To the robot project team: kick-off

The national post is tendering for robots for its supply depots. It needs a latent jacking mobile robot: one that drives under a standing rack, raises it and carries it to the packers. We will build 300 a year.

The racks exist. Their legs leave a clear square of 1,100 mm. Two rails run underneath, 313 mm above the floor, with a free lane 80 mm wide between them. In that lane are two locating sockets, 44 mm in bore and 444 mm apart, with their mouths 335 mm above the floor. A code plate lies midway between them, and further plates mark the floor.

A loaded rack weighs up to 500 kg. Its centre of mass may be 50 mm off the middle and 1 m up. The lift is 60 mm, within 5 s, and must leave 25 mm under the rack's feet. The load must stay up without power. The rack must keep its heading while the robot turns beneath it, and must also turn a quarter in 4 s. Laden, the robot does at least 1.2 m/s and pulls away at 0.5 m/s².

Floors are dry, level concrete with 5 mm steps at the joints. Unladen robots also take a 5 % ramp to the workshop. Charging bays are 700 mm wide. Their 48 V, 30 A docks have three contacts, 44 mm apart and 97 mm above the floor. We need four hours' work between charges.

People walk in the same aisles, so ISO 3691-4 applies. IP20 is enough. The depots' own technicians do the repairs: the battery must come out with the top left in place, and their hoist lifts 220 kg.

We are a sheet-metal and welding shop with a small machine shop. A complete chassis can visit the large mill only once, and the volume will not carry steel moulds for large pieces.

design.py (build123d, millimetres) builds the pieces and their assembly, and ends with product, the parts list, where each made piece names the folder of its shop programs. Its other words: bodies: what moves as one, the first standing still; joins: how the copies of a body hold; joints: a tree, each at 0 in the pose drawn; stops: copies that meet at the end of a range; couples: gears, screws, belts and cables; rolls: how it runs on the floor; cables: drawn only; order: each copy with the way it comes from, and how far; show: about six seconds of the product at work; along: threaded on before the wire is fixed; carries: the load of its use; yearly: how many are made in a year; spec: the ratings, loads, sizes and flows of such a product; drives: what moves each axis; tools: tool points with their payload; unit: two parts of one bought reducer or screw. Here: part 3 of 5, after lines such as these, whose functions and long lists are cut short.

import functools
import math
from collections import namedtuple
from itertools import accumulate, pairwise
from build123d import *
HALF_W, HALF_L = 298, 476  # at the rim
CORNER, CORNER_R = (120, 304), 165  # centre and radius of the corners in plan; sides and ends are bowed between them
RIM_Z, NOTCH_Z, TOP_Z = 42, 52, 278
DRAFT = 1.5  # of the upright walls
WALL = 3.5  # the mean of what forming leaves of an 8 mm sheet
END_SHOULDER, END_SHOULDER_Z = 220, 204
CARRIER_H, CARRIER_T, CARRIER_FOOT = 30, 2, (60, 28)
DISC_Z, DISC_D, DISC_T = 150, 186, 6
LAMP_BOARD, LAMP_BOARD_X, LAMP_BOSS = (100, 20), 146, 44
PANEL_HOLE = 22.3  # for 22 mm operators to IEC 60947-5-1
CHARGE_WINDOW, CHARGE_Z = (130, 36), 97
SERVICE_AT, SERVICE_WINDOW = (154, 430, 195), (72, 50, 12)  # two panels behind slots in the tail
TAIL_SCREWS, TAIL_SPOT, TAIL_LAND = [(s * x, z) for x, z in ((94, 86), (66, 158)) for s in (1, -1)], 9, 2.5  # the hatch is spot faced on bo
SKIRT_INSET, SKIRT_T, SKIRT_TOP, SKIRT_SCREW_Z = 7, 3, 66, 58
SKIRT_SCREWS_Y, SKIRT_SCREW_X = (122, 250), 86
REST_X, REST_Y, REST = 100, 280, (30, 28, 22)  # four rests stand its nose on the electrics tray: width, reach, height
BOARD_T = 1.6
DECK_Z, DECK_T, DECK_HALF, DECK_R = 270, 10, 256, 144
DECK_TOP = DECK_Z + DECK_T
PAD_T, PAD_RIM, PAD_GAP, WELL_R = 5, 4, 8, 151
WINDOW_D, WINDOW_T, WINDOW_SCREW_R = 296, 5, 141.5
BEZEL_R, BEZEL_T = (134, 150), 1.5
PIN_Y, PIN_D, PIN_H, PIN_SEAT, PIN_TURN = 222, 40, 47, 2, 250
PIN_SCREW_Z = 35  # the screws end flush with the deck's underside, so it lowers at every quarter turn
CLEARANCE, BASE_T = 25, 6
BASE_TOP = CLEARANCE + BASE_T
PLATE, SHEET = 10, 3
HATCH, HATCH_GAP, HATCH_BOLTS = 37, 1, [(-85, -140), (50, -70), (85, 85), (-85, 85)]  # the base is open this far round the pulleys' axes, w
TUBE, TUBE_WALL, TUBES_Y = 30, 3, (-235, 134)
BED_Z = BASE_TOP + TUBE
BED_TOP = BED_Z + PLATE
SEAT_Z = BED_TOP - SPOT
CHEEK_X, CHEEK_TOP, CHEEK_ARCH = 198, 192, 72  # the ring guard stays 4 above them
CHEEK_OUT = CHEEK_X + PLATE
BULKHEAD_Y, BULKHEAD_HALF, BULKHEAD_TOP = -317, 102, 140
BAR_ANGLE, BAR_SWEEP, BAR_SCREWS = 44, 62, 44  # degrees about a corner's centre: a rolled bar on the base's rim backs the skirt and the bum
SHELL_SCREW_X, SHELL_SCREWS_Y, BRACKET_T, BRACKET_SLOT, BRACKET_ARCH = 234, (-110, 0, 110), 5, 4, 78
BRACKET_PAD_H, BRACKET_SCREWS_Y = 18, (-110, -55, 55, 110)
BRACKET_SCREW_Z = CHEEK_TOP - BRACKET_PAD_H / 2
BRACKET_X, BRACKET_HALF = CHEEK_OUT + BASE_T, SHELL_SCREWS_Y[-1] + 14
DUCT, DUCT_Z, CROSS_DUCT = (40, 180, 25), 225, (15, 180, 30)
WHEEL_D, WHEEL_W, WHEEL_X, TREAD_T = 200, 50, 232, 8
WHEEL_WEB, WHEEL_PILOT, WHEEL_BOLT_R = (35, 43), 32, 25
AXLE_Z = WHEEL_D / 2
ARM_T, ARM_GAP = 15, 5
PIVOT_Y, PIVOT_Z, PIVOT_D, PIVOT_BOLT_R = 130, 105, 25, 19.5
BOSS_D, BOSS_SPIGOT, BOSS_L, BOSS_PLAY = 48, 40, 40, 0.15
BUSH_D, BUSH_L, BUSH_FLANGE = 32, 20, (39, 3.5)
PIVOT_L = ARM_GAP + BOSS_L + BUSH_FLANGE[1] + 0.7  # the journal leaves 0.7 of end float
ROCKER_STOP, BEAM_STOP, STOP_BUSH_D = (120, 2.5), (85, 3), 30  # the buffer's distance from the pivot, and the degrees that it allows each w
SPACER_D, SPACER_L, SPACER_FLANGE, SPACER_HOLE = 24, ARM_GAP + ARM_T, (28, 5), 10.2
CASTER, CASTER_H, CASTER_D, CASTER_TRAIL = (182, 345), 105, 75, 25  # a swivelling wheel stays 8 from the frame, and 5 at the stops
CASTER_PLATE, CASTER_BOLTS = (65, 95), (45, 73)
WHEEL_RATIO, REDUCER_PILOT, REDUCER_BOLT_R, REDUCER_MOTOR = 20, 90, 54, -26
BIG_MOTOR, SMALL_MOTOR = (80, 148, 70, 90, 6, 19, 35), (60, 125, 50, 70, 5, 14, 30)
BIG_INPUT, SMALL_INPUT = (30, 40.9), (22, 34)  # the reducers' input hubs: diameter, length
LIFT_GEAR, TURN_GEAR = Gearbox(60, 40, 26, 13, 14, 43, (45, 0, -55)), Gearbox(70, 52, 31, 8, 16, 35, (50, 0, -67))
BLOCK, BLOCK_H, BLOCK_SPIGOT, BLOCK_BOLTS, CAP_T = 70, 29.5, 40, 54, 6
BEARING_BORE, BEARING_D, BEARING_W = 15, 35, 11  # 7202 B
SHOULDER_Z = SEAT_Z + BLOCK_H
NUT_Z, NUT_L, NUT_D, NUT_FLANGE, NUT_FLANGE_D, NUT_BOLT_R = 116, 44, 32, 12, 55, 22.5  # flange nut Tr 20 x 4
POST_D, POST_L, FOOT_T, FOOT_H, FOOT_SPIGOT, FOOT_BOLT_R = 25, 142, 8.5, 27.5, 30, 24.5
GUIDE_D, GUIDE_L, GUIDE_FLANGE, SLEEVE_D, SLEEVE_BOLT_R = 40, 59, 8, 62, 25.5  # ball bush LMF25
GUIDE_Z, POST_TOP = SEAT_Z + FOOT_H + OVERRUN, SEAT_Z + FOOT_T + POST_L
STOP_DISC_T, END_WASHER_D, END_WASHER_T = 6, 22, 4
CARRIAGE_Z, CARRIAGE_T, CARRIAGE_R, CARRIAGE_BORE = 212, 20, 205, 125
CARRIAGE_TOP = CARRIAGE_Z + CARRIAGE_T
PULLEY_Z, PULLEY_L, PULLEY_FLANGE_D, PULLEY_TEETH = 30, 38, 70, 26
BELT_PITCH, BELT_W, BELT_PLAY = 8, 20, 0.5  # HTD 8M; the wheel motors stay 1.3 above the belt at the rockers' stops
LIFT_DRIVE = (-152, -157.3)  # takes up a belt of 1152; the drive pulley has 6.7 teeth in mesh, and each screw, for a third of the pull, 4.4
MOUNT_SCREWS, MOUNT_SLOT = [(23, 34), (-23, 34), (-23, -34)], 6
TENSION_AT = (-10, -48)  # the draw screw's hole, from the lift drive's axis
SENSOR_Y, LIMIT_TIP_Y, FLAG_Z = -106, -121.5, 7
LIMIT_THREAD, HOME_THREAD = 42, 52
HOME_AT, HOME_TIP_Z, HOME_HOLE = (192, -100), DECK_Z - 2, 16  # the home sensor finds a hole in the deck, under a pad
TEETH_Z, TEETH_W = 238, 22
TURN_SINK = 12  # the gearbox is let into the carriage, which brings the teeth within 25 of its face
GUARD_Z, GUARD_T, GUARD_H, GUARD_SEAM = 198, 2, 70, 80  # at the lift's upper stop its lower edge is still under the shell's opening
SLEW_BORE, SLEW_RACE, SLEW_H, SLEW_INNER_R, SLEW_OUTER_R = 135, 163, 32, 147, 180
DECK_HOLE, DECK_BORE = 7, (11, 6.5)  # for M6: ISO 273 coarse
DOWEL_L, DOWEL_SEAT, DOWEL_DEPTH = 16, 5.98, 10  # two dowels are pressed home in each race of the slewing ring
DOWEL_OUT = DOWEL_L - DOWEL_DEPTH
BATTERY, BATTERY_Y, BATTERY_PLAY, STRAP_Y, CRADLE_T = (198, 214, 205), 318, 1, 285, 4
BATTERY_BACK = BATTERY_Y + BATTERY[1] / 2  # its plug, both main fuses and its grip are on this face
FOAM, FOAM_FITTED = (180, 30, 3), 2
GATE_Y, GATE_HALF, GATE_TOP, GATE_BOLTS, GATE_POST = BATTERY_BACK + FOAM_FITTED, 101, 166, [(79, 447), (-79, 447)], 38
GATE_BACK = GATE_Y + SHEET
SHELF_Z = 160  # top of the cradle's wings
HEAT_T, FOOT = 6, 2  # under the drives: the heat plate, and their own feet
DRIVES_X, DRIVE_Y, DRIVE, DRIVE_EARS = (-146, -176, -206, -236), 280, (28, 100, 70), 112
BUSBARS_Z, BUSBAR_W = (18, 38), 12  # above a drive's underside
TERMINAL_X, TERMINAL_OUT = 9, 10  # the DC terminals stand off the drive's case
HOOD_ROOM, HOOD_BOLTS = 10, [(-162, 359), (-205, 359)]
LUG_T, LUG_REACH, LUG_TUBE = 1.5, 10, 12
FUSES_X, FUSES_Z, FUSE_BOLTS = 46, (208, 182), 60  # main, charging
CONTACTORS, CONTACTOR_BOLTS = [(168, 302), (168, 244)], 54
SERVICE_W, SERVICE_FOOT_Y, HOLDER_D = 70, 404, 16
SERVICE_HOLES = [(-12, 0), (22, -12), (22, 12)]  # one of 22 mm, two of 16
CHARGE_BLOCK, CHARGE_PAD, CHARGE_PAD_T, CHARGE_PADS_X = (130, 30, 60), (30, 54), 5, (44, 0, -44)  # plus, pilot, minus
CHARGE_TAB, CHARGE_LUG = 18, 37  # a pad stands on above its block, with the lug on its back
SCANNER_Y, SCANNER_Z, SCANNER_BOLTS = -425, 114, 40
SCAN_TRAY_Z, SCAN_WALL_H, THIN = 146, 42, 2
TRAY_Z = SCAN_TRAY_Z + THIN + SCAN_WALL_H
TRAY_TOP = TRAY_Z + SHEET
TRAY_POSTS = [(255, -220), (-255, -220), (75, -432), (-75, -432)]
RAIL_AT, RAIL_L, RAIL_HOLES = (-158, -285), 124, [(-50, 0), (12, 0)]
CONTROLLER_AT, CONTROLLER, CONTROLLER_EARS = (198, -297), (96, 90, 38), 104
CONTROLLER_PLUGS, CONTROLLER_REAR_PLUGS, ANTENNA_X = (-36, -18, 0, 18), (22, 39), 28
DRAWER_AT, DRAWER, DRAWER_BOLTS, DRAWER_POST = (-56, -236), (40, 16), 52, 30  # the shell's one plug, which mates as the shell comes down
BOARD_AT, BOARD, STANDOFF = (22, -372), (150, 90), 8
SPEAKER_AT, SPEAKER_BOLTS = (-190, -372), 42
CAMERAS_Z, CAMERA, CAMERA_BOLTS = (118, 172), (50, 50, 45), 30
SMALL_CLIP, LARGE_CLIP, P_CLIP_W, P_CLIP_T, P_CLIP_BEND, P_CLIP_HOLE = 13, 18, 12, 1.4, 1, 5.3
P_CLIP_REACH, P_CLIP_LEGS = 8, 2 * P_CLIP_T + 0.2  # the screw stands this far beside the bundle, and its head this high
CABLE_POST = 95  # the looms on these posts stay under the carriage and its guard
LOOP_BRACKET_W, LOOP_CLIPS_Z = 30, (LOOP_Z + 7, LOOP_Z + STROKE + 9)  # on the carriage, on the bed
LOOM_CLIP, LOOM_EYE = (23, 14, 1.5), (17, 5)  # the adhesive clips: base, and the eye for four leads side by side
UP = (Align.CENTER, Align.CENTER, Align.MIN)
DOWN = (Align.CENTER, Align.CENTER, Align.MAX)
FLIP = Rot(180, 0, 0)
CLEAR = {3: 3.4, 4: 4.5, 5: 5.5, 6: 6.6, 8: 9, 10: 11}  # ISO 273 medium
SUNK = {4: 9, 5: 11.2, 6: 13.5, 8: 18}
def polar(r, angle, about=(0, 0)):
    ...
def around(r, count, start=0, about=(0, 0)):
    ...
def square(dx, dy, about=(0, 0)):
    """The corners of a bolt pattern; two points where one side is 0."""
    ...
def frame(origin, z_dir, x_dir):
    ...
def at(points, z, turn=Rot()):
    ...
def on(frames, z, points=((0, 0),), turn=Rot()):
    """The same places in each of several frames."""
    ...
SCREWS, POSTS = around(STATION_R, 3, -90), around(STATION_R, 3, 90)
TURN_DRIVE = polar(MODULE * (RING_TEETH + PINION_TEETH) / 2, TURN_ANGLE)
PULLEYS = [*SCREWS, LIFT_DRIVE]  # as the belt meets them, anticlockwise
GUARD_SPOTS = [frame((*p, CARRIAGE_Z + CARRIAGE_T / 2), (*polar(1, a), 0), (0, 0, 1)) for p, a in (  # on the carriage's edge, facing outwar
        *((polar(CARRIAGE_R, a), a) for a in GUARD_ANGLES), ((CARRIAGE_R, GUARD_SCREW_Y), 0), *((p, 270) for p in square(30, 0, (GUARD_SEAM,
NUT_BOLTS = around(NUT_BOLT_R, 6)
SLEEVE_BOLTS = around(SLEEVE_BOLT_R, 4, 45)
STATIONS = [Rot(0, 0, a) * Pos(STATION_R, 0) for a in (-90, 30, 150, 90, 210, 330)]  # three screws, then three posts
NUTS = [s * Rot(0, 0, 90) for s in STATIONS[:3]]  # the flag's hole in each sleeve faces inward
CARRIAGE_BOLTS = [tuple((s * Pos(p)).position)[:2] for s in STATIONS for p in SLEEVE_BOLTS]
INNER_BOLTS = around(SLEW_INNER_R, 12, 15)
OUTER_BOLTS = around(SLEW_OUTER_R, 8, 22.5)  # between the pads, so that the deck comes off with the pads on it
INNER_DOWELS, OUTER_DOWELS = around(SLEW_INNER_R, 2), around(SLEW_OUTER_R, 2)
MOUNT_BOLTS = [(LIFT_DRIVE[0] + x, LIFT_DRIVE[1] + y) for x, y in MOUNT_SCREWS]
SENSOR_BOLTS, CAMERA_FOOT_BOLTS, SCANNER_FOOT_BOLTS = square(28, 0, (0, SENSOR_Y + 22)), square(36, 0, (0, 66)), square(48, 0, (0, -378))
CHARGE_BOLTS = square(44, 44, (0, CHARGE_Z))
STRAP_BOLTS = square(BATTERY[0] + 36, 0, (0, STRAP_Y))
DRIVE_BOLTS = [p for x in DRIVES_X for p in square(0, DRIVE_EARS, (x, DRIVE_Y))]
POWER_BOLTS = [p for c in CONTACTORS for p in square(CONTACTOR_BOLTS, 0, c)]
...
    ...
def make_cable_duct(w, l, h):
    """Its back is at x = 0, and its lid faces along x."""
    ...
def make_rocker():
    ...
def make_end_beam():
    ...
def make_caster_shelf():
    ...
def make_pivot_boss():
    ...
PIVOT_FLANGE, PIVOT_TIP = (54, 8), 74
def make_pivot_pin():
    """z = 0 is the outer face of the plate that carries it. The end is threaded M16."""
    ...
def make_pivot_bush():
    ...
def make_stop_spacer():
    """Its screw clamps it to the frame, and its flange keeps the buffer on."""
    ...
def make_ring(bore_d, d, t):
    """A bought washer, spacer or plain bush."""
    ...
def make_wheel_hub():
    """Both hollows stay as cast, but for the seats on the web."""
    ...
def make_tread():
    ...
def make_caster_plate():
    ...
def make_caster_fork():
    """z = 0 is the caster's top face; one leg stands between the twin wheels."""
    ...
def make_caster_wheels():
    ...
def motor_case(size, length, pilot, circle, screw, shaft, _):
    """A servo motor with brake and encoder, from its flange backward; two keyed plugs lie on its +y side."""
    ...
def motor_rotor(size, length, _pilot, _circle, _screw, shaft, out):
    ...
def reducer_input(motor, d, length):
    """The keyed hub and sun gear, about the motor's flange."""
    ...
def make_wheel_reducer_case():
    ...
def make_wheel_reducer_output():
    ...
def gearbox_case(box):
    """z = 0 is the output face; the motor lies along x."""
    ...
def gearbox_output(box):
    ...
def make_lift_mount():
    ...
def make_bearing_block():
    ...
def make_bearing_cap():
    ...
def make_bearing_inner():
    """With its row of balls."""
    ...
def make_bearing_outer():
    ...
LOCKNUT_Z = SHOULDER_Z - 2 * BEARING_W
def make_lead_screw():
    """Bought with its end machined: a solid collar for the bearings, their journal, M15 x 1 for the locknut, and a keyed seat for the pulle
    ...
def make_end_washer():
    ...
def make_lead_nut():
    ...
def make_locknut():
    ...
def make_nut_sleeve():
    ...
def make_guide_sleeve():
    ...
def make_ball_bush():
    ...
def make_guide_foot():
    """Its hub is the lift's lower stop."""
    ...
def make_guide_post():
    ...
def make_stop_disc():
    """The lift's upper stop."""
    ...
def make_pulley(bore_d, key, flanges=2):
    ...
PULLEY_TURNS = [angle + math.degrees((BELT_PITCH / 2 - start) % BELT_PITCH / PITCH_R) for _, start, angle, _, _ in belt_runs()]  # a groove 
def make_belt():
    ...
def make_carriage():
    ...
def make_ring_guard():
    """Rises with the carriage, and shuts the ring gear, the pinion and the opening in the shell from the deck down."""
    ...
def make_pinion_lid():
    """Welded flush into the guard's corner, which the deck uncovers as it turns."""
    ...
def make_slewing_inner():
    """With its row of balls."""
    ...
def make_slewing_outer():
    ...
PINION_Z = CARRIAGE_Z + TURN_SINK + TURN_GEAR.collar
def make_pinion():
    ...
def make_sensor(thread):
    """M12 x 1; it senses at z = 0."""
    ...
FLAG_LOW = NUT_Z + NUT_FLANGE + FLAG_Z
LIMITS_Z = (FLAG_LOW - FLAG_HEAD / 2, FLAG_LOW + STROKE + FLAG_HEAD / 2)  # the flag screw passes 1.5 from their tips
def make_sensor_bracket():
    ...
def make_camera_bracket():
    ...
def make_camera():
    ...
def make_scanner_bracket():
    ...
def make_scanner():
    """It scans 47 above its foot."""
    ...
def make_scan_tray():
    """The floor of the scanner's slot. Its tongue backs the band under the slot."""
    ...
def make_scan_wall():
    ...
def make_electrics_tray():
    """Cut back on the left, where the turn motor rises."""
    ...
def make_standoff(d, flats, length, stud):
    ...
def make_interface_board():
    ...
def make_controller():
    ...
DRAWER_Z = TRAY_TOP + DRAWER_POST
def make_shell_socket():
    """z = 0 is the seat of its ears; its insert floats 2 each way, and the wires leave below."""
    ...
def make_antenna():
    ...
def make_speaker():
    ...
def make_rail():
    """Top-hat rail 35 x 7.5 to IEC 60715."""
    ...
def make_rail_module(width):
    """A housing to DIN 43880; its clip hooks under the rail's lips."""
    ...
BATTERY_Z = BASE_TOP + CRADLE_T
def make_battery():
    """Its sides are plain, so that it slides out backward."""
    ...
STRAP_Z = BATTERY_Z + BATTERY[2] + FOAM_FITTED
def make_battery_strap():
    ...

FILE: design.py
def make_battery_gate():
    """Two screws hold it against the battery. It bears the charging contacts, the hatch and, on its foot, the tail skirt."""
    y, foot, outline = GATE_Y + SHEET / 2, BASE_TOP + SHEET / 2, plan(SKIRT_INSET + SKIRT_T)
    with BuildPart() as gate:
        extrude(folded(Plane.YZ, SHEET, (y, GATE_TOP), (y, foot), (HALF_L, foot)), amount=GATE_HALF, both=True)
        extrude(outline, amount=TOP_Z, mode=Mode.INTERSECT)
        bore(GATE_BOLTS, CLEAR[6], BASE_TOP + SHEET, SHEET)
        bore(TAIL_SCREWS, 4, -GATE_Y, SHEET, Plane.XZ)
        with Locations(*(Pos(x, GATE_Y, z) * Rot(90, 0, 0) for x, z in CHARGE_BOLTS)):
            CounterSinkHole(CLEAR[4] / 2, SUNK[4] / 2, SHEET, 90)
    return gate.part


def make_foam_pad():
    """Drawn at its free thickness: the strap or the gate squeezes it by a third."""
    with BuildPart() as foam:
        Box(*FOAM, align=DOWN)
    return foam.part


def make_heat_plate():
    with BuildPart() as plate:
        with BuildSketch():
            with Locations(((DRIVES_X[0] + DRIVES_X[-1]) / 2, DRIVE_Y)):
                RectangleRounded(DRIVES_X[0] - DRIVES_X[-1] + DRIVE[0] + 2, DRIVE_EARS + 18, 8)
            punch(DRIVE_BOLTS, CLEAR[4])
        extrude(amount=HEAT_T)
    return plate.part


def make_servo_drive():
    """Motor and encoder plugs in front; the control plug behind."""
    w, l, h = DRIVE
    with BuildPart() as drive:
        Box(w, l, h, align=UP)
        with BuildSketch():
            RectangleRounded(w, DRIVE_EARS + 12, 3)
            punch(square(0, DRIVE_EARS), CLEAR[4])
        extrude(amount=FOOT)
        with Locations((0, 0, h)):
            with GridLocations(0, 9, 1, 9):
                Box(w - 8, 3, 6, mode=Mode.SUBTRACT)  # vents
        with Locations((9, -l / 2, 22), (9, -l / 2, 44)):
            Box(10, 16, 16)
        with Locations((-9, l / 2, 58)):
            Box(10, 16, 22)
    return drive.part


TERMINALS_X, TERMINALS_Y = [x + TERMINAL_X for x in DRIVES_X], DRIVE_Y + DRIVE[1] / 2 + TERMINAL_OUT
BUSBAR_L, BUSBAR_X = TERMINALS_X[0] - TERMINALS_X[-1] + 16, (TERMINALS_X[0] + TERMINALS_X[-1]) / 2
DRIVE_Z = SHELF_Z + HEAT_T


def make_terminal_block():
    """On a drive's back: brass inserts in an insulating block, with a rib between the poles."""
    back = (Align.CENTER, Align.MIN, Align.CENTER)
    with BuildPart() as block:
        with Locations((TERMINAL_X, DRIVE[1] / 2, sum(BUSBARS_Z) / 2)):
            Box(10, TERMINAL_OUT, BUSBARS_Z[1] - BUSBARS_Z[0] + BUSBAR_W, align=back)
            Box(10, TERMINAL_OUT + 6, 3, align=back)
        bore([(TERMINAL_X, z) for z in BUSBARS_Z], 4, 7 - DRIVE[1] / 2 - TERMINAL_OUT, 7, Plane.XZ)
    return block.part


def make_busbar():
    with BuildPart() as bar:
        with BuildSketch():
            with Locations((BUSBAR_X, 0)):
                RectangleRounded(BUSBAR_L, BUSBAR_W, 2)
            punch([(x, 0) for x in TERMINALS_X], CLEAR[4])
        extrude(amount=THIN)
    return bar.part


def make_busbar_hood():
    """Covers both bars and their screws; the two leads are threaded through it."""
    back, low, top = TERMINALS_Y + HOOD_ROOM, DRIVE_Z + FOOT + 1, DRIVE_Z + BUSBARS_Z[1] + BUSBAR_W / 2 + 1
    (left, y), (right, _) = HOOD_BOLTS
    with BuildPart() as hood:
        with Locations((BUSBAR_X, TERMINALS_Y, low)):
            Box(BUSBAR_L + 4 + 2 * THIN, HOOD_ROOM + THIN, top - low + THIN, align=(Align.CENTER, Align.MIN, Align.MIN))
            Box(BUSBAR_L + 4, HOOD_ROOM, top - low, align=(Align.CENTER, Align.MIN, Align.MIN), mode=Mode.SUBTRACT)
        with BuildSketch(Plane.YZ.offset(right - 8)):  # its foot
            Polygon((back, SHELF_Z), (y + 7, SHELF_Z), (y + 7, SHELF_Z + 4), (back + THIN, SHELF_Z + 4), (back + THIN, low), (back, low), align=None)
        extrude(amount=left - right + 16)
        bore(HOOD_BOLTS, CLEAR[4], SHELF_Z + 4, 4)
        bore([(x - LUG_REACH, DRIVE_Z + z) for x, z in zip(TERMINALS_X, BUSBARS_Z)], 9, -back, THIN, Plane.XZ)
    return hood.part


def make_lug(palm, tube, angled=False):
    """A tubular cable lug for M4. Its palm lies on z = 0; the wire leaves along x, or along z if it is angled."""
    with BuildPart() as lug:
        with BuildSketch():
            with Locations((LUG_REACH / 2, 0)):
                SlotCenterToCenter(LUG_REACH, palm)
            punch([(0, 0)], 4.3)
        extrude(amount=LUG_T)
        with Locations(Pos(LUG_REACH, 0) if angled else Pos(LUG_REACH, 0, tube / 2 + 0.5) * Rot(0, 90, 0)):
            Cylinder(tube / 2, LUG_TUBE, align=UP)
    return lug.part


def make_fuse_holder():
    with BuildPart() as holder:
        with BuildSketch():
            RectangleRounded(FUSE_BOLTS + 12, 24, 3)
            punch(square(FUSE_BOLTS, 0), CLEAR[4])
        extrude(amount=4)
        Box(FUSE_BOLTS - 12, 24, 30, align=UP)
    return holder.part


def make_contactor():
    with BuildPart() as contactor:
        with BuildSketch():
            SlotOverall(CONTACTOR_BOLTS + 14, 22)
            punch(square(CONTACTOR_BOLTS, 0), CLEAR[4])
        extrude(amount=4)
        Cylinder(20, 48, align=UP)
        with Locations((0, 0, 48)):
            Box(16, 40, 14, align=UP)  # shrouded studs
    return contactor.part


def make_service_bracket():
    """The left one bears the isolator, the branch fuse and the data socket, the right one the brake release and the rescue and charging sockets."""
    (_, y, z), foot = SERVICE_AT, SHELF_Z + SHEET / 2
    with BuildPart() as bracket:
        extrude(folded(Plane.YZ, SHEET, (SERVICE_FOOT_Y - 10, foot), (y + SHEET / 2, foot), (y + SHEET / 2, z + 25)), amount=SERVICE_W / 2, both=True)
        bore(SERVICE_FOOT_BOLTS, CLEAR[4], SHELF_Z + SHEET, SHEET)
        for (u, v), d in zip(SERVICE_HOLES, (PANEL_HOLE, HOLDER_D + 0.2, HOLDER_D + 0.2)):
            bore([(u, z + v)], d, -y, SHEET, Plane.XZ)
    return bracket.part


def make_panel_holder(depth, cap):
    """A fuse holder or a socket with its cap on, for a 16 mm hole; z = 0 is the front of its panel."""
    r = HOLDER_D / 2
    with BuildPart() as holder:
        revolve(turned((0, -depth), (r - 1.5, -depth), (r - 1.5, -12), (r, -12), (r, 0), (r + 2, 0), (r + 2, 2.5), (r, 2.5), (r - 0.5, cap), (0, cap)), Axis.Z)
    return holder.part


def make_isolator_body():
    """z = 0 is the back of its panel."""
    with BuildPart() as body:
        Box(40, 40, 44, align=DOWN)
        fillet(body.edges().filter_by(Axis.Z), 4)
        Cylinder(11, 10, align=UP)
        bore([(0, 0)], 8.1, 10, 12)
        bore([(0, 0)], 20.2, -2, 6.2)
    return body.part


def make_isolator_knob():
    with BuildPart() as knob:
        revolve(turned((0, -8.1), (10, -8.1), (10, -2.1), (4, -2.1), (4, 10.2), (9.5, 10.2), (9.5, 13), (0, 13)), Axis.Z)
        with Locations((0, 0, 13)):
            Box(7, 18, 10, align=UP)
    return knob.part


CHARGE_PAD_BOLTS = square(0, 30)


def make_charge_block():
    """About its middle; the gate's screws enter its front, the pads' its back."""
    t = CHARGE_BLOCK[1]
    with BuildPart() as block:
        Box(*CHARGE_BLOCK)
        bore([(x, z - CHARGE_Z) for x, z in CHARGE_BOLTS], 4, t / 2, 15, Plane.XZ)
        bore([(x + u, v) for x in CHARGE_PADS_X for u, v in CHARGE_PAD_BOLTS], 4, 14 - t / 2, 14, Plane.XZ)
    return block.part


def make_charge_pad():
    with BuildPart() as contact:
        with BuildSketch():
            with Locations((0, -CHARGE_TAB / 2)):
                RectangleRounded(CHARGE_PAD[0], CHARGE_PAD[1] + CHARGE_TAB, 3)
            punch([(0, -CHARGE_LUG)], 4)
        extrude(amount=CHARGE_PAD_T)
        countersink(CHARGE_PAD_BOLTS, 4, CHARGE_PAD_T)
    return contact.part


# ---------------------------------------------------------------- cable holders


def make_p_clip(d):
    """z = 0 is its seat; its bundle runs along y."""
    r, bend, screw = d / 2 + P_CLIP_T / 2, P_CLIP_BEND + P_CLIP_T / 2, d / 2 + P_CLIP_REACH
    centre, upper, end = r + P_CLIP_T / 2, P_CLIP_LEGS - P_CLIP_T / 2, screw + P_CLIP_W / 2
    fall = math.degrees(math.asin((centre - upper - bend) / (r + bend)))
    knee, _ = polar(r + bend, fall)
    with BuildPart() as band:
        with BuildLine(Plane.XZ) as path:
            Line((end, P_CLIP_T / 2), (0, P_CLIP_T / 2))
            CenterArc((0, centre), r, -90, -270 - fall)
            CenterArc((knee, upper + bend), bend, 180 - fall, 90 + fall)
            Line((knee, upper), (end, upper))
        with BuildSketch(Plane((end, 0, P_CLIP_T / 2), (0, 1, 0), (-1, 0, 0))):
            Rectangle(P_CLIP_W, P_CLIP_T)
        sweep(path=path.line)
        with Locations((screw, 0)):
            Cylinder(P_CLIP_HOLE / 2, 10, mode=Mode.SUBTRACT)
        fillet(band.edges().filter_by(Axis.Z).group_by(Axis.X)[-1], 0.4 * P_CLIP_W)
    return band.part


def make_loom_clip():
    """z = 0 is its adhesive back; the leads run along y."""
    (width, height), base = LOOM_EYE, LOOM_CLIP[2]
    with BuildPart() as clip:
        Box(*LOOM_CLIP, align=UP)
        with Locations((0, 0, base)):
            Box(width + 2.4, 8, height + 1.2, align=UP)
            Box(width, 8, height, align=UP, mode=Mode.SUBTRACT)
    return clip.part


def make_loop_hanger():
    """Under the carriage; it bears the clip at the loop's moving end."""
    (x, y, z), top = HANGER_SEAT, CARRIAGE_Z - SHEET / 2
    with BuildPart() as hanger:
        section = folded(Plane.XZ.offset(-y - 6), SHEET, (x + SHEET / 2, z - 8), (x + SHEET / 2, top), (HANGER_BOLTS[0][0] - 9, top))
        extrude(section, amount=LOOP_BRACKET_W / 2, both=True)
        bore(HANGER_BOLTS, CLEAR[5], CARRIAGE_Z, SHEET)
        bore([(y, z)], 5, x + SHEET, SHEET, Plane.YZ)
    return hanger.part


def make_loop_stand():
    """On the bed; it bears the clip at the loop's fixed end, and the loop rolls on its face."""
    (x, y, z), foot = STAND_SEAT, BED_TOP + SHEET / 2
    with BuildPart() as stand:
        section = folded(Plane.YZ.offset(x - 6), SHEET, (y + SHEET / 2, z + 8), (y + SHEET / 2, foot), (STAND_BOLTS[0][1] - 9, foot))
        extrude(section, amount=LOOP_BRACKET_W / 2, both=True)
        bore(STAND_BOLTS, CLEAR[5], BED_TOP + SHEET, SHEET)
        bore([(x, z)], 5, -y, SHEET, Plane.XZ)
    return stand.part


# ---------------------------------------------------------------- standard fasteners


@functools.cache
def make_screw(standard):
    """A socket screw by its name: cap head ISO4762, button head ISO7380, countersunk ISO10642, or TAPPING."""
    kind, size = standard.split()
    d, length = map(float, size.lstrip("M").split("x"))
    r = d / 2
    if kind == "ISO4762":
        head = {3: 5.5, 4: 7, 5: 8.5, 6: 10, 8: 13, 10: 16}[d] / 2
        top, outline = d, [(r, 0), (head, 0), (head, 0.9 * d), (head - 0.1 * d, d)]
    elif kind == "ISO10642":
        top, outline = 0, [(r, -0.62 * d), (1.12 * d, 0)]
    else:
        head = 1.75 * r if d > 5 else 1.9 * r
        top = (0.8 if kind == "TAPPING" else 0.55) * d
        outline = [(r, 0), (head, 0), (head, 0.15 * top), (0.85 * head, 0.55 * top), (0.45 * head, top)]
    with BuildPart() as screw:
        revolve(turned((0, -length), (r - 0.1 * d, -length), (r, 0.1 * d - length), *outline, (0, top)), Axis.Z)
        with BuildSketch(Plane.XY.offset(top)):
            RegularPolygon((0.4 if kind == "ISO4762" else 0.3) * d, 6, major_radius=False)
        extrude(amount=-0.4 * d, mode=Mode.SUBTRACT)
    return screw.part


def make_hex_screw(d, length, flats, height):
    """To ISO 4017."""
    with BuildPart() as screw:
        with BuildSketch():
            RegularPolygon(flats / 2, 6, major_radius=False)
        extrude(amount=height)
        Cylinder(d / 2, length, align=DOWN)
        chamfer(screw.edges().group_by(Axis.Z)[0], 0.1 * d)
    return screw.part


def make_nut(d, flats, height, collar=0):
    with BuildPart() as nut:
        with BuildSketch():
            RegularPolygon(flats / 2, 6, major_radius=False)
        extrude(amount=height)
        if collar:
            Cylinder(0.47 * flats, height + collar, align=UP)
        Hole(d / 2)
    return nut.part


def make_dowel():
    with BuildPart() as dowel:
        Cylinder(3, DOWEL_L, align=UP)
        chamfer(dowel.edges().filter_by(GeomType.CIRCLE), 0.6)
    return dowel.part


# Each kind of screw, by what it holds. All go in with medium thread locker, but for those in plastics, on terminals, and on the hatch, gate and fuses.
FASTENERS = {
    "Shell screw": "ISO7380 M5x10", "Shell bracket screw": "ISO4762 M6x20", "Skirt screw": "ISO10642 M4x8", "Lamp screw": "TAPPING 2.9x8",
    "Pivot screw": "ISO4762 M6x16", "Stop screw": "ISO4762 M10x35",
    "Reducer screw": "ISO4762 M8x25", "Wheel motor screw": "ISO4762 M6x20", "Wheel screw": "ISO4762 M6x20",
    "Motor screw": "ISO4762 M5x20", "Lift gearbox screw": "ISO4762 M5x16", "Turn gearbox screw": "ISO7380 M5x20", "Mount screw": "ISO4762 M6x20",
    "Draw screw": "ISO4762 M5x20", "End screw": "ISO10642 M5x16", "Block screw": "ISO4762 M6x45", "Nut screw": "ISO4762 M6x25",
    "Foot screw": "ISO4762 M6x16", "Post screw": "ISO4762 M8x25", "Bush screw": "ISO4762 M5x16", "Stop disc screw": "ISO10642 M8x20",
    "Carriage screw": "ISO4762 M5x25", "Race screw": "ISO4762 M8x40", "Deck screw": "ISO4762 M6x12", "Pin screw": "ISO4762 M8x45",
    "Window screw": "ISO7380 M4x12", "Guard screw": "ISO7380 M4x10", "Bracket screw": "ISO7380 M5x8", "Camera screw": "ISO4762 M4x10", "Scanner screw": "ISO4762 M3x8",
    "Tray screw": "ISO7380 M6x10", "Wall screw": "ISO7380 M3x6", "Rail screw": "ISO7380 M3x4", "Controller screw": "ISO7380 M3x5",
    "Board screw": "ISO7380 M3x6", "Speaker screw": "ISO7380 M3x5", "Strap screw": "ISO4762 M4x6", "Drive screw": "ISO4762 M4x12",
    "Busbar screw": "ISO4762 M4x8", "Switchgear screw": "ISO4762 M4x8", "Charge block screw": "ISO10642 M4x16", "Charge pad screw": "ISO10642 M4x16",
    "Flag screw": "ISO4762 M6x10", "Service screw": "ISO4762 M4x8", "Charge lug screw": "ISO4762 M4x6", "Cover screw": "ISO10642 M4x10",
    "Plug screw": "ISO7380 M4x10", "Socket screw": "ISO7380 M4x10", "Fuse screw": "ISO4762 M4x8", "Gate screw": "ISO4762 M6x10", "Hatch screw": "ISO7380 M4x10",
    "Clip screw": "ISO7380 M5x10", "Loop screw": "ISO4762 M5x12",
}

# ---------------------------------------------------------------- where the pieces stand

X, Y, Z = (1, 0, 0), (0, 1, 0), (0, 0, 1)
FRONT, DOWNWARD = (0, -1, 0), (0, 0, -1)
SIDES = (1, -1)  # left, right
ENDS = [Rot(0, 0, 0), Rot(0, 0, 180)]
ARM_X = CHEEK_OUT + ARM_GAP
PIVOTS = [frame((s * CHEEK_OUT, PIVOT_Y, PIVOT_Z), (s, 0, 0), Y) for s in SIDES] + [frame((0, BULKHEAD_Y, PIVOT_Z), FRONT, X)]
ARM_STOPS = [ROCKER_STOP, ROCKER_STOP, BEAM_STOP]
BUFFERS = [pivot * Pos(arm, 0) for pivot, (arm, _) in zip(PIVOTS, ARM_STOPS)]
AXLES = [frame((s * ARM_X, 0, AXLE_Z), (s, 0, 0), (0, s, 0)) for s in SIDES]
WHEEL_MOTORS = on(AXLES, REDUCER_MOTOR)
CASTERS = [(s * CASTER[0], e * CASTER[1]) for e in (1, -1) for s in SIDES]  # rear pair, front pair
SHELVES = [Pos(x, y, CASTER_H + PLATE / 2) * turn for (x, y), turn in zip(CASTERS, (Rot(), Rot(0, 180, 0), FLIP, Rot(0, 0, 180)))]
GEARBOXES = [frame((*LIFT_DRIVE, BED_TOP + PLATE), DOWNWARD, (1, -1, 0)), frame((*TURN_DRIVE, CARRIAGE_Z + TURN_SINK), Z, (-1, -1, 0))]  # lift, turn
GEAR_MOTORS = [place * frame(box.motor, (-1, 0, 0), DOWNWARD) for place, box in zip(GEARBOXES, (LIFT_GEAR, TURN_GEAR))]

SPINDLES = [Pos(p) * Rot(0, 0, a) for p, a in zip(PULLEYS, PULLEY_TURNS)]  # three screws, then the lift drive
SHAFT_ENDS = on(SPINDLES, PULLEY_Z + END_WASHER_T, turn=FLIP) + at([TURN_DRIVE], TEETH_Z + TEETH_W)
LUG = frame((LIFT_DRIVE[0] + TENSION_AT[0], LIFT_DRIVE[1] + TENSION_AT[1] - MOUNT_SLOT, BED_TOP + PLATE / 2), FRONT, X)
LIMITS = [frame((0, LIMIT_TIP_Y, z), FRONT, X) for z in LIMITS_Z]
DISCS = [frame((s * (HALF_W - lean(DISC_Z) + 0.3), 0, DISC_Z), (s, 0, math.tan(math.radians(DRAFT))), (0, s, 0)) * Pos(0, 0, -DISC_T) for s in SIDES]
LAMPS = [corner * LAMP_FRAME for corner in CORNERS]
LAMP_BOARDS = [lamp * frame((LAMP_BOARD_X - BOARD_T, 0, 0), X, Y) for lamp in LAMPS]
SKIRT_SPOTS = LEFT_LENGTH.screws + RIGHT_LENGTH.screws + [ENDS[1] * spot for spot in FRONT_LENGTH.screws]
LUGS = [end * spot for end, xs in zip(ENDS, ((), [SKIRT_SCREW_X])) for spot in wall_spots(LUG_INSET + BASE_T, SKIRT_SCREW_Z, SKIRT_SCREWS_Y, end_xs=xs)]
BARS = [end * Pos(s * CORNER[0], CORNER[1], BASE_TOP) * Rot(0, 0, 90 - s * (90 - BAR_ANGLE)) for end in ENDS for s in SIDES]
CLIPS = [end * spot for end in ENDS for spot in CLIP_SPOTS]
RESTS = [ENDS[1] * spot for spot in wall_spots(CARRIER_INSET + CARRIER_T + 0.1, TRAY_TOP, [REST_Y], end_xs=[REST_X])]
ISOLATOR, BRANCH_FUSE, DATA_SOCKET, RELEASE, RESCUE, CHARGING_SOCKET = (  # on the panels' backs
    frame((s * SERVICE_AT[0] + u, SERVICE_AT[1], SERVICE_AT[2] + v), Y, X) for s in SIDES for u, v in SERVICE_HOLES)
FUSES = [frame((FUSES_X, BATTERY_BACK, z), Y, X) for z in FUSES_Z]
PANEL_FRONT = Pos(0, 0, SHEET)
CHARGE_PADS = [frame((x, GATE_BACK + CHARGE_BLOCK[1], CHARGE_Z), Y, X) for x in CHARGE_PADS_X]
BUSBARS = [frame((0, TERMINALS_Y, DRIVE_Z + z), Y, X) for z in BUSBARS_Z]
BUSBAR_LUGS = [bar * Pos(x, 0, THIN) * Rot(0, 0, 180) for bar, x in zip(BUSBARS, TERMINALS_X)]  # minus on the first drive, plus on the second
BUSBAR_SCREWS = [bar * Pos(x, 0, THIN + LUG_T * (j == k)) for j, bar in enumerate(BUSBARS) for k, x in enumerate(TERMINALS_X)]
CHARGE_LUGS = [pad * Pos(0, -CHARGE_LUG) * FLIP * Rot(0, 0, a) for pad, a in zip(CHARGE_PADS, (0, 90, 90))]  # the plus lead leaves sideways, under the fuses
DOWELS = at(INNER_DOWELS, CARRIAGE_TOP - DOWEL_OUT) + at(OUTER_DOWELS, DECK_Z + DOWEL_OUT, FLIP)
GROMMETS = LEFT_LENGTH.leads + TAIL_LENGTH.leads + RIGHT_LENGTH.leads + [ENDS[1] * LEAD_SPOT]
FLAG = NUTS[0] * frame((0, SLEEVE_D / 2, FLAG_LOW), Y, X)
ANTENNAS = [frame((x, y, TRAY_TOP + 20), FRONT, X) for x, y in square(2 * ANTENNA_X, 0, (CONTROLLER_AT[0] - 12, CONTROLLER_AT[1] - CONTROLLER[1] / 2))]
CONVERTER_W, RELAY_W = 70, 45
CONVERTER_X, RELAY_X = RAIL_AT[0] - RELAY_W / 2 - 1, RAIL_AT[0] + CONVERTER_W / 2 + 1
BOARD_Z = TRAY_TOP + STANDOFF


def side_clips(y, z, gap=0.15):
    """An adhesive clip inside the shell's left and right wall; y runs level."""
    return [spot * Rot(180 - DRAFT, 0, 90) for spot in wall_spots(WALL + lean(z) + gap, z, [y])]


def nose_clip(x, angle):
    """An adhesive clip under the shell's nose, at this angle of its elliptic shoulder; y runs across."""
    t, rise = math.radians(angle), TOP_Z - END_SHOULDER_Z
    z, inward = END_SHOULDER_Z + rise * math.sin(t), Vector(0, rise * math.cos(t), -END_SHOULDER * math.sin(t)).normalized()
    return frame(Vector(x, lean(z) + END_SHOULDER * (1 - math.cos(t)) - HALF_L, z) + inward * (WALL + 0.15), inward, inward.cross(Vector(X)))


REAR_CLIPS, WAIST_CLIPS, FRONT_CLIPS, LAMP_CLIPS = side_clips(270, 190), side_clips(120, 228, 0.25), side_clips(-160, 220, 0.25), side_clips(-230, 110)
NOSE_CLIP = nose_clip(60, 80)
SHELL_CLIPS = [*REAR_CLIPS, *WAIST_CLIPS, *FRONT_CLIPS, *LAMP_CLIPS, NOSE_CLIP]
CARRIER_CLIPS = [spot * FLIP for spot in wall_spots(CARRIER_INSET + CARRIER_T + 0.05, 138, [-114])]  # the front lamps' leads rise here, ahead of the treads
WING_CLIP, TRAY_CLIP = Pos(232, 232, SHELF_Z), Pos(-100, -264, TRAY_Z) * Rot(0, 0, 60) * FLIP

if __name__ == "__main__":
    screw = {name: make_screw(standard) for name, standard in FASTENERS.items()}
    cheek, cross_tube, skirt_lug, shell_bracket, corner_bar = make_cheek(), make_cross_tube(), make_skirt_lug(), make_shell_bracket(), make_corner_bar()
    pivot_pin, pivot_boss, pivot_bush, rocker, caster_shelf = make_pivot_pin(), make_pivot_boss(), make_pivot_bush(), make_rocker(), make_caster_shelf()
    thrust_washer, pivot_washer, pivot_nut = make_ring(25.1, 44, ARM_GAP - BUSH_FLANGE[1]), make_ring(17, 50, 3), make_nut(16, 24, 14.8, 4.8)
    stop_spacer, stop_bush, caster_screw = make_stop_spacer(), make_ring(SPACER_D, STOP_BUSH_D, SPACER_L), make_hex_screw(8, 16, 13, 5.3)
    cable_duct, grommet, fuse_holder, busbar_lug, charge_lug = make_cable_duct(*DUCT), make_grommet(), make_fuse_holder(), make_lug(10, 7, True), make_lug(9.5, 5.5)
    caster_plate, caster_fork, caster_wheels, wheel_hub, tread = make_caster_plate(), make_caster_fork(), make_caster_wheels(), make_wheel_hub(), make_tread()
    wheel_motor, wheel_rotor, small_motor, small_rotor = motor_case(*BIG_MOTOR), motor_rotor(*BIG_MOTOR), motor_case(*SMALL_MOTOR), motor_rotor(*SMALL_MOTOR)
    reducer_case, reducer_hub, reducer_output = make_wheel_reducer_case(), reducer_input(BIG_MOTOR, *BIG_INPUT), make_wheel_reducer_output()
    gearbox_hub, bracket_pad, cover_post, rim_clip, nose_rest = reducer_input(SMALL_MOTOR, *SMALL_INPUT), make_bracket_pad(), make_standoff(4, 7, BED_Z - CLEARANCE - SHEET, 8), make_rim_clip(), make_nose_rest()
    bearing_block, bearing_cap, bearing_inner, bearing_outer = make_bearing_block(), make_bearing_cap(), make_bearing_inner(), make_bearing_outer()
    lead_screw, lead_nut, locknut, nut_sleeve, screw_pulley, end_washer = make_lead_screw(), make_lead_nut(), make_locknut(), make_nut_sleeve(), make_pulley(12, 4), make_end_washer()
    guide_foot, guide_post, ball_bush, guide_sleeve, stop_disc = make_guide_foot(), make_guide_post(), make_ball_bush(), make_guide_sleeve(), make_stop_disc()
    dowel, locating_pin, side_pad, pin_pad, front_pad, rear_pad = make_dowel(), make_locating_pin(), make_side_pad(), make_pin_pad(), make_front_corner_pad(), make_rear_corner_pad()
    sensor, sensor_nut, camera, scan_wall, antenna = make_sensor(LIMIT_THREAD), make_nut(12, 18, 6), make_camera(), make_scan_wall(), make_antenna()
    tray_post, standoff = make_standoff(6, 10, SCAN_TRAY_Z - BASE_TOP, BASE_T), make_standoff(3, 5.5, STANDOFF, 4)
    servo_drive, terminal_block, busbar, contactor, charge_pad = make_servo_drive(), make_terminal_block(), make_busbar(), make_contactor(), make_charge_pad()
    service_bracket, holder_nut, socket_post = make_service_bracket(), make_nut(HOLDER_D, 19, 3), make_standoff(4, 7, DRAWER_POST, 4)
    side_disc, ring_lens, ring_board, lamp_lens, lamp_board = make_side_disc(), make_ring_lens(), make_ring_board(), make_lamp_lens(), make_lamp_board()
    stop_body, stop_head, stop_contacts, button_body, button_cap, panel_nut = make_stop_body(), make_stop_head(), make_stop_contacts(), make_button_body(), make_button_cap(), make_panel_nut()
    foam_pad, hatch_post, panel_socket = make_foam_pad(), make_standoff(4, 7, GATE_POST, 4), make_panel_holder(22, 12)
    cable_post, large_clip, small_clip, loom_clip = make_standoff(5, 8, CABLE_POST, 8), make_p_clip(LARGE_CLIP), make_p_clip(SMALL_CLIP), make_loom_clip()
    assembly = Compound(children=[
        Pos(0, 0, CLEARANCE) * make_base_plate(),  # Base plate-1
        *[frame((x, 0, 0), X, Y) * cheek for x in (CHEEK_X, -CHEEK_OUT)],  # Cheek
        *[Pos(0, y, BASE_TOP + TUBE / 2) * cross_tube for y in TUBES_Y],  # Cross tube
        Pos(0, 0, BED_Z) * make_bed(),  # Bed-1
        frame((0, BULKHEAD_Y + PLATE, 0), FRONT, X) * make_bulkhead(),  # Bulkhead-1
        *[p * skirt_lug for p in LUGS],  # Skirt lug
        *[p * corner_bar for p in BARS],  # Corner bar
        LUG * make_tension_lug(),  # Tension lug-1
        Location() * make_battery_cradle(),  # Battery cradle-1
        *[frame((s * CHEEK_OUT, 0, BRACKET_SCREW_Z), (s, 0, 0), Y) * bracket_pad for s in SIDES],  # Bracket pad
        *[p * shell_bracket for p in ENDS],  # Shell bracket
        *[frame((s * (BRACKET_X + BRACKET_T), y, BRACKET_SCREW_Z), (s, 0, 0), Y) * screw["Shell bracket screw"] for s in SIDES for y in BRACKET_SCREWS_Y],  # Shell bracket screw
        *[p * cable_duct for p in on(ENDS, DUCT_Z, [(BRACKET_X + BRACKET_T, 0)])],  # Cable duct
        ENDS[1] * make_skirt(),  # Skirt-1
        Location() * make_left_rear_skirt(),  # Left rear skirt-1
        Location() * make_right_rear_skirt(),  # Right rear skirt-1
        Location() * make_tail_skirt(),  # Tail skirt-1
        *[p * grommet for p in GROMMETS],  # Grommet
        ENDS[1] * make_bumper(FRONT_LENGTH),  # Bumper-1
        Location() * make_bumper(LEFT_LENGTH),  # Left rear bumper-1
        Location() * make_bumper(RIGHT_LENGTH),  # Right rear bumper-1
        Location() * make_bumper(TAIL_LENGTH),  # Tail bumper-1
        *[p * screw["Skirt screw"] for p in SKIRT_SPOTS],  # Skirt screw

        *[p * pivot_pin for p in PIVOTS],  # Pivot pin
        *[p * screw["Pivot screw"] for p in on(PIVOTS, -PLATE - PIVOT_FLANGE[1], around(PIVOT_BOLT_R, 3), FLIP)],  # Pivot screw
        *[p * thrust_washer for p in PIVOTS],  # Thrust washer
        *[p * pivot_boss for p in on(PIVOTS, ARM_GAP)],  # Pivot boss
        *[p * pivot_bush for p in on(PIVOTS, ARM_GAP, turn=FLIP)],  # Inner bush
        *[p * pivot_bush for p in on(PIVOTS, ARM_GAP + BOSS_L)],  # Outer bush
        *[p * pivot_washer for p in on(PIVOTS, PIVOT_L)],  # Pivot washer
        *[p * pivot_nut for p in on(PIVOTS, PIVOT_L + 3)],  # Pivot nut
        *[p * stop_spacer for p in BUFFERS],  # Stop spacer
        *[p * stop_bush for p in BUFFERS],  # Stop bush
        *[p * screw["Stop screw"] for p in on(BUFFERS, SPACER_L + SPACER_FLANGE[1])],  # Stop screw
        *[frame((x, 0, 0), X, Y) * rocker for x in (ARM_X, -ARM_X - ARM_T)],  # Rocker
        frame((0, BULKHEAD_Y - ARM_GAP, 0), FRONT, X) * make_end_beam(),  # End beam-1
        *[p * caster_shelf for p in SHELVES],  # Caster shelf
        *[p * caster_plate for p in at(CASTERS, CASTER_H)],  # Caster plate
        *[p * caster_fork for p in at(CASTERS, CASTER_H)],  # Caster fork
        *[Pos(x, y + CASTER_TRAIL, CASTER_D / 2) * Rot(0, 90, 0) * caster_wheels for x, y in CASTERS],  # Caster wheels
        *[p * caster_screw for p in on(at(CASTERS, CASTER_H), -6, square(*CASTER_BOLTS), FLIP)],  # Caster screw
        *[p * reducer_case for p in AXLES],  # Wheel reducer case
        *[p * reducer_hub for p in WHEEL_MOTORS],  # Wheel reducer input
        *[p * reducer_output for p in AXLES],  # Wheel reducer output
        *[p * screw["Reducer screw"] for p in on(AXLES, ARM_T, around(REDUCER_BOLT_R, 6))],  # Reducer screw
        *[p * wheel_motor for p in WHEEL_MOTORS],  # Wheel motor
        *[p * wheel_rotor for p in WHEEL_MOTORS],  # Wheel rotor
        *[p * screw["Wheel motor screw"] for p in on(WHEEL_MOTORS, -8, around(BIG_MOTOR[3] / 2, 4, 45), FLIP)],  # Wheel motor screw
        *[p * wheel_hub for p in on(AXLES, WHEEL_X - ARM_X)],  # Wheel hub
        *[p * tread for p in on(AXLES, WHEEL_X - ARM_X)],  # Tread
        *[p * screw["Wheel screw"] for p in on(AXLES, WHEEL_X - ARM_X + WHEEL_WEB[1], around(WHEEL_BOLT_R, 8))],  # Wheel screw

        *[p * bearing_block for p in at(SCREWS, SEAT_Z)],  # Bearing block
        *[p * bearing_inner for z in (LOCKNUT_Z + BEARING_W, LOCKNUT_Z) for p in at(SCREWS, z)],  # Bearing inner ring
        *[p * bearing_outer for z in (LOCKNUT_Z + BEARING_W, LOCKNUT_Z) for p in at(SCREWS, z)],  # Bearing outer ring
        *[p * bearing_cap for p in at(SCREWS, SHOULDER_Z)],  # Bearing cap
        *[p * screw["Block screw"] for p in on(at(SCREWS, SHOULDER_Z), CAP_T, square(BLOCK_BOLTS, BLOCK_BOLTS))],  # Block screw
        *[p * lead_screw for p in SPINDLES[:3]],  # Lead screw
        *[p * locknut for p in at(SCREWS, LOCKNUT_Z)],  # Locknut
        *[p * lead_nut for p in on(NUTS, NUT_Z)],  # Lead nut
        *[p * nut_sleeve for p in on(NUTS, NUT_Z + NUT_FLANGE)],  # Nut sleeve
        *[p * screw["Nut screw"] for p in on(NUTS, NUT_Z, NUT_BOLTS, FLIP)],  # Nut screw
        FLAG * screw["Flag screw"],  # Flag screw-1
        *[p * screw_pulley for p in on(SPINDLES[:3], PULLEY_Z)],  # Screw pulley
        SPINDLES[3] * Pos(0, 0, PULLEY_Z) * make_pulley(LIFT_GEAR.shaft, 5, flanges=1),  # Drive pulley-1
        Pos(0, 0, PULLEY_Z + 1 + BELT_PLAY) * make_belt(),  # Belt-1
        *[p * end_washer for p in SHAFT_ENDS],  # End washer
        *[p * screw["End screw"] for p in on(SHAFT_ENDS, END_WASHER_T)],  # End screw
        *[p * cover_post for p in at(HATCH_BOLTS, BED_Z, FLIP)],  # Cover post
        Pos(0, 0, CLEARANCE) * make_belt_cover(),  # Belt cover-1
        *[p * screw["Cover screw"] for p in at(HATCH_BOLTS, CLEARANCE, FLIP)],  # Cover screw
        *[p * guide_foot for p in at(POSTS, SEAT_Z)],  # Guide foot
        *[p * guide_post for p in at(POSTS, SEAT_Z + FOOT_T)],  # Guide post
        *[p * screw["Post screw"] for p in at(POSTS, SEAT_Z - 4, FLIP)],  # Post screw
        *[p * screw["Foot screw"] for p in on(at(POSTS, SEAT_Z), FOOT_T, around(FOOT_BOLT_R, 4, 45))],  # Foot screw
        *[p * ball_bush for p in on(STATIONS[3:], GUIDE_Z)],  # Ball bush
        *[p * guide_sleeve for p in on(STATIONS[3:], GUIDE_Z + GUIDE_FLANGE)],  # Guide sleeve
        *[p * screw["Bush screw"] for p in on(STATIONS[3:], GUIDE_Z + 5, SLEEVE_BOLTS, FLIP)],  # Bush screw
        *[p * stop_disc for p in at(POSTS, POST_TOP)],  # Stop disc
        *[p * screw["Stop disc screw"] for p in at(POSTS, POST_TOP + STOP_DISC_T)],  # Stop disc screw
        Pos(*LIFT_DRIVE, BED_TOP) * make_lift_mount(),  # Lift mount-1
        *[p * screw["Mount screw"] for p in at(MOUNT_BOLTS, BED_TOP + PLATE)],  # Mount screw
        LUG * Pos(0, 0, BASE_T) * screw["Draw screw"],  # Draw screw-1
        GEARBOXES[0] * gearbox_case(LIFT_GEAR),  # Lift gearbox case-1
        GEAR_MOTORS[0] * gearbox_hub,  # Lift gearbox input-1
        SPINDLES[3] * Pos(0, 0, BED_TOP + PLATE) * FLIP * gearbox_output(LIFT_GEAR),  # Lift gearbox output-1
        *[p * screw["Lift gearbox screw"] for p in on(GEARBOXES[:1], PLATE - 5.5, around(LIFT_GEAR.bolt_r, 4, 45))],  # Lift gearbox screw
        GEAR_MOTORS[0] * small_motor,  # Lift motor-1
        GEAR_MOTORS[0] * small_rotor,  # Lift rotor-1
        *[p * screw["Motor screw"] for p in on(GEAR_MOTORS, -8, around(SMALL_MOTOR[3] / 2, 4, 45), FLIP)],  # Motor screw
        Pos(0, 0, CARRIAGE_Z) * make_carriage(),  # Carriage-1
        *[p * screw["Carriage screw"] for p in at(CARRIAGE_BOLTS, CARRIAGE_TOP - 6)],  # Carriage screw

        GEARBOXES[1] * gearbox_case(TURN_GEAR),  # Turn gearbox case-1
        GEAR_MOTORS[1] * gearbox_hub,  # Turn gearbox input-1
        Pos(*TURN_DRIVE, CARRIAGE_Z + TURN_SINK) * gearbox_output(TURN_GEAR),  # Turn gearbox output-1
        *[p * screw["Turn gearbox screw"] for p in on(GEARBOXES[1:], CARRIAGE_T - TURN_SINK, around(TURN_GEAR.bolt_r, 4, 45))],  # Turn gearbox screw
        GEAR_MOTORS[1] * small_motor,  # Turn motor-1
        GEAR_MOTORS[1] * small_rotor,  # Turn rotor-1
        Pos(*TURN_DRIVE, PINION_Z) * make_pinion(),  # Pinion-1
        Location() * make_ring_guard(),  # Ring guard-1
        Pos(0, 0, GUARD_Z + GUARD_H) * make_pinion_lid(),  # Pinion lid-1
        *[p * screw["Guard screw"] for p in on(GUARD_SPOTS, GUARD_T)],  # Guard screw
        Pos(0, 0, CARRIAGE_TOP) * make_slewing_inner(),  # Slewing ring inner-1
        Pos(0, 0, TEETH_Z) * make_slewing_outer(),  # Slewing ring outer-1
        *[p * screw["Race screw"] for p in at(INNER_BOLTS, CARRIAGE_TOP + SLEW_H - 9)],  # Race screw
        *[p * dowel for p in DOWELS],  # Dowel
        Pos(0, 0, DECK_Z) * make_deck(),  # Deck-1
        *[p * screw["Deck screw"] for p in at(OUTER_BOLTS, DECK_TOP - DECK_BORE[1])],  # Deck screw
        *[p * side_pad for p in on(ENDS, DECK_TOP)],  # Side pad
        *[p * pin_pad for p in on(ENDS, DECK_TOP)],  # Pin pad
        *[Pos(0, 0, DECK_TOP) * Rot(0, 0, a) * front_pad for a in (180, 270)],  # Front corner pad
        *[p * rear_pad for p in (Pos(0, 0, DECK_TOP), Pos(0, 0, DECK_TOP + PAD_T) * Rot(0, 180, 0))],  # Rear corner pad
        *[p * locating_pin for p in on(ENDS, DECK_TOP, [(0, -PIN_Y)], Rot(0, 0, PIN_TURN))],  # Locating pin
        *[p * screw["Pin screw"] for p in at(square(0, 2 * PIN_Y), DECK_TOP + PIN_SCREW_Z)],  # Pin screw
        Pos(0, 0, DECK_TOP - WINDOW_T) * make_window(),  # Window-1
        Pos(0, 0, DECK_TOP) * make_window_bezel(),  # Window bezel-1
        *[p * screw["Window screw"] for p in at(around(WINDOW_SCREW_R, 4, 45), DECK_TOP + BEZEL_T)],  # Window screw

        Location() * make_sensor_bracket(),  # Sensor bracket-1
        *[p * sensor for p in LIMITS],  # Limit sensor
        Pos(*HOME_AT, HOME_TIP_Z) * make_sensor(HOME_THREAD),  # Home sensor-1
        *[p * sensor_nut for p in on(LIMITS, LIMIT_TIP_Y - SENSOR_Y - SHEET, turn=FLIP) + on(LIMITS, LIMIT_TIP_Y - SENSOR_Y) + at([HOME_AT], CARRIAGE_TOP)],  # Sensor nut
        Location() * make_camera_bracket(),  # Camera bracket-1
        *[Pos(0, 0, z) * Rot(0, a, 0) * camera for z, a in zip(CAMERAS_Z, (180, 0))],  # Camera
        *[frame((x, CAMERA[1] / 2 + SHEET, z), Y, X) * screw["Camera screw"] for z in CAMERAS_Z for x, _ in square(CAMERA_BOLTS, 0)],  # Camera screw
        Location() * make_scanner_bracket(),  # Scanner bracket-1
        Pos(0, SCANNER_Y, SCANNER_Z) * make_scanner(),  # Scanner-1
        *[p * screw["Scanner screw"] for p in at(square(SCANNER_BOLTS, 24, (0, SCANNER_Y - 8)), SCANNER_Z - SHEET, FLIP)],  # Scanner screw
        *[p * screw["Bracket screw"] for p in at(SENSOR_BOLTS + CAMERA_FOOT_BOLTS, BED_TOP + SHEET) + at(SCANNER_FOOT_BOLTS, BASE_TOP + SHEET)],  # Bracket screw
        *[p * tray_post for p in at(TRAY_POSTS, BASE_TOP)],  # Tray post
        Pos(0, 0, SCAN_TRAY_Z) * make_scan_tray(),  # Scan tray-1
        *[p * screw["Tray screw"] for p in at(TRAY_POSTS, SCAN_TRAY_Z + THIN)],  # Tray screw
        *[p * scan_wall for p in on(SCAN_WALLS, SCAN_TRAY_Z + THIN)],  # Scan wall
        *[p * screw["Wall screw"] for p in at(WALL_BOLTS, SCAN_TRAY_Z, FLIP) + at(WALL_BOLTS, TRAY_TOP)],  # Wall screw
        Pos(0, 0, TRAY_Z) * make_electrics_tray(),  # Electrics tray-1
        Pos(*RAIL_AT, TRAY_TOP) * make_rail(),  # Rail-1
        *[p * screw["Rail screw"] for p in at(RAIL_BOLTS, TRAY_TOP + 1)],  # Rail screw
        Pos(CONVERTER_X, RAIL_AT[1], TRAY_TOP) * make_rail_module(CONVERTER_W),  # Converter-1
        Pos(RELAY_X, RAIL_AT[1], TRAY_TOP) * make_rail_module(RELAY_W),  # Safety relay-1
        Pos(*CONTROLLER_AT, TRAY_TOP) * make_controller(),  # Controller-1

        *[p * screw["Controller screw"] for p in at(square(0, CONTROLLER_EARS, CONTROLLER_AT), TRAY_TOP + 2)],  # Controller screw
        *[p * antenna for p in ANTENNAS],  # Antenna
        *[p * standoff for p in at(BOARD_POSTS, TRAY_TOP)],  # Standoff
        Pos(*BOARD_AT, BOARD_Z) * make_interface_board(),  # Interface board-1
        *[p * screw["Board screw"] for p in at(BOARD_POSTS, BOARD_Z + BOARD_T)],  # Board screw
        Pos(*SPEAKER_AT, TRAY_TOP) * make_speaker(),  # Speaker-1
        *[p * screw["Speaker screw"] for p in at(square(SPEAKER_BOLTS, SPEAKER_BOLTS, SPEAKER_AT), TRAY_TOP + 2)],  # Speaker screw
        *[p * socket_post for p in at(DRAWER_SCREWS, TRAY_TOP)],  # Socket post
        Pos(*DRAWER_AT, DRAWER_Z) * make_shell_socket(),  # Shell socket-1
        *[p * screw["Socket screw"] for p in at(DRAWER_SCREWS, DRAWER_Z + 3)],  # Socket screw

        Pos(0, BATTERY_Y, BATTERY_Z) * make_battery(),  # Battery-1
        Pos(0, STRAP_Y) * make_battery_strap(),  # Battery strap-1
        *[p * foam_pad for p in (Pos(0, STRAP_Y, STRAP_Z), frame((0, GATE_Y, CHARGE_Z), Y, X))],  # Foam pad
        frame((0, STRAP_Y + CROSS_DUCT[2] / 2, STRAP_Z + THIN), FRONT, Z) * make_cable_duct(*CROSS_DUCT),  # Cross duct-1
        *[p * screw["Strap screw"] for p in at(STRAP_BOLTS, SHELF_Z + THIN)],  # Strap screw
        Pos(0, 0, SHELF_Z) * make_heat_plate(),  # Heat plate-1
        *[Pos(x, DRIVE_Y, DRIVE_Z) * servo_drive for x in DRIVES_X],  # Servo drive
        *[Pos(x, DRIVE_Y, DRIVE_Z) * terminal_block for x in DRIVES_X],  # Terminal block
        *[p * screw["Drive screw"] for p in at(DRIVE_BOLTS, DRIVE_Z + FOOT)],  # Drive screw
        *[p * busbar for p in BUSBARS],  # Busbar
        *[p * busbar_lug for p in BUSBAR_LUGS],  # Busbar lug
        *[p * screw["Busbar screw"] for p in BUSBAR_SCREWS],  # Busbar screw
        Location() * make_busbar_hood(),  # Busbar hood-1
        FUSES[0] * fuse_holder,  # Fuse holder-1
        FUSES[1] * fuse_holder,  # Charge fuse holder-1
        *[p * screw["Fuse screw"] for p in on(FUSES, 4, square(FUSE_BOLTS, 0))],  # Fuse screw
        *[p * contactor for p in at(CONTACTORS, SHELF_Z)],  # Contactor
        *[p * screw["Switchgear screw"] for p in at(POWER_BOLTS + HOOD_BOLTS, SHELF_Z + 4)],  # Switchgear screw
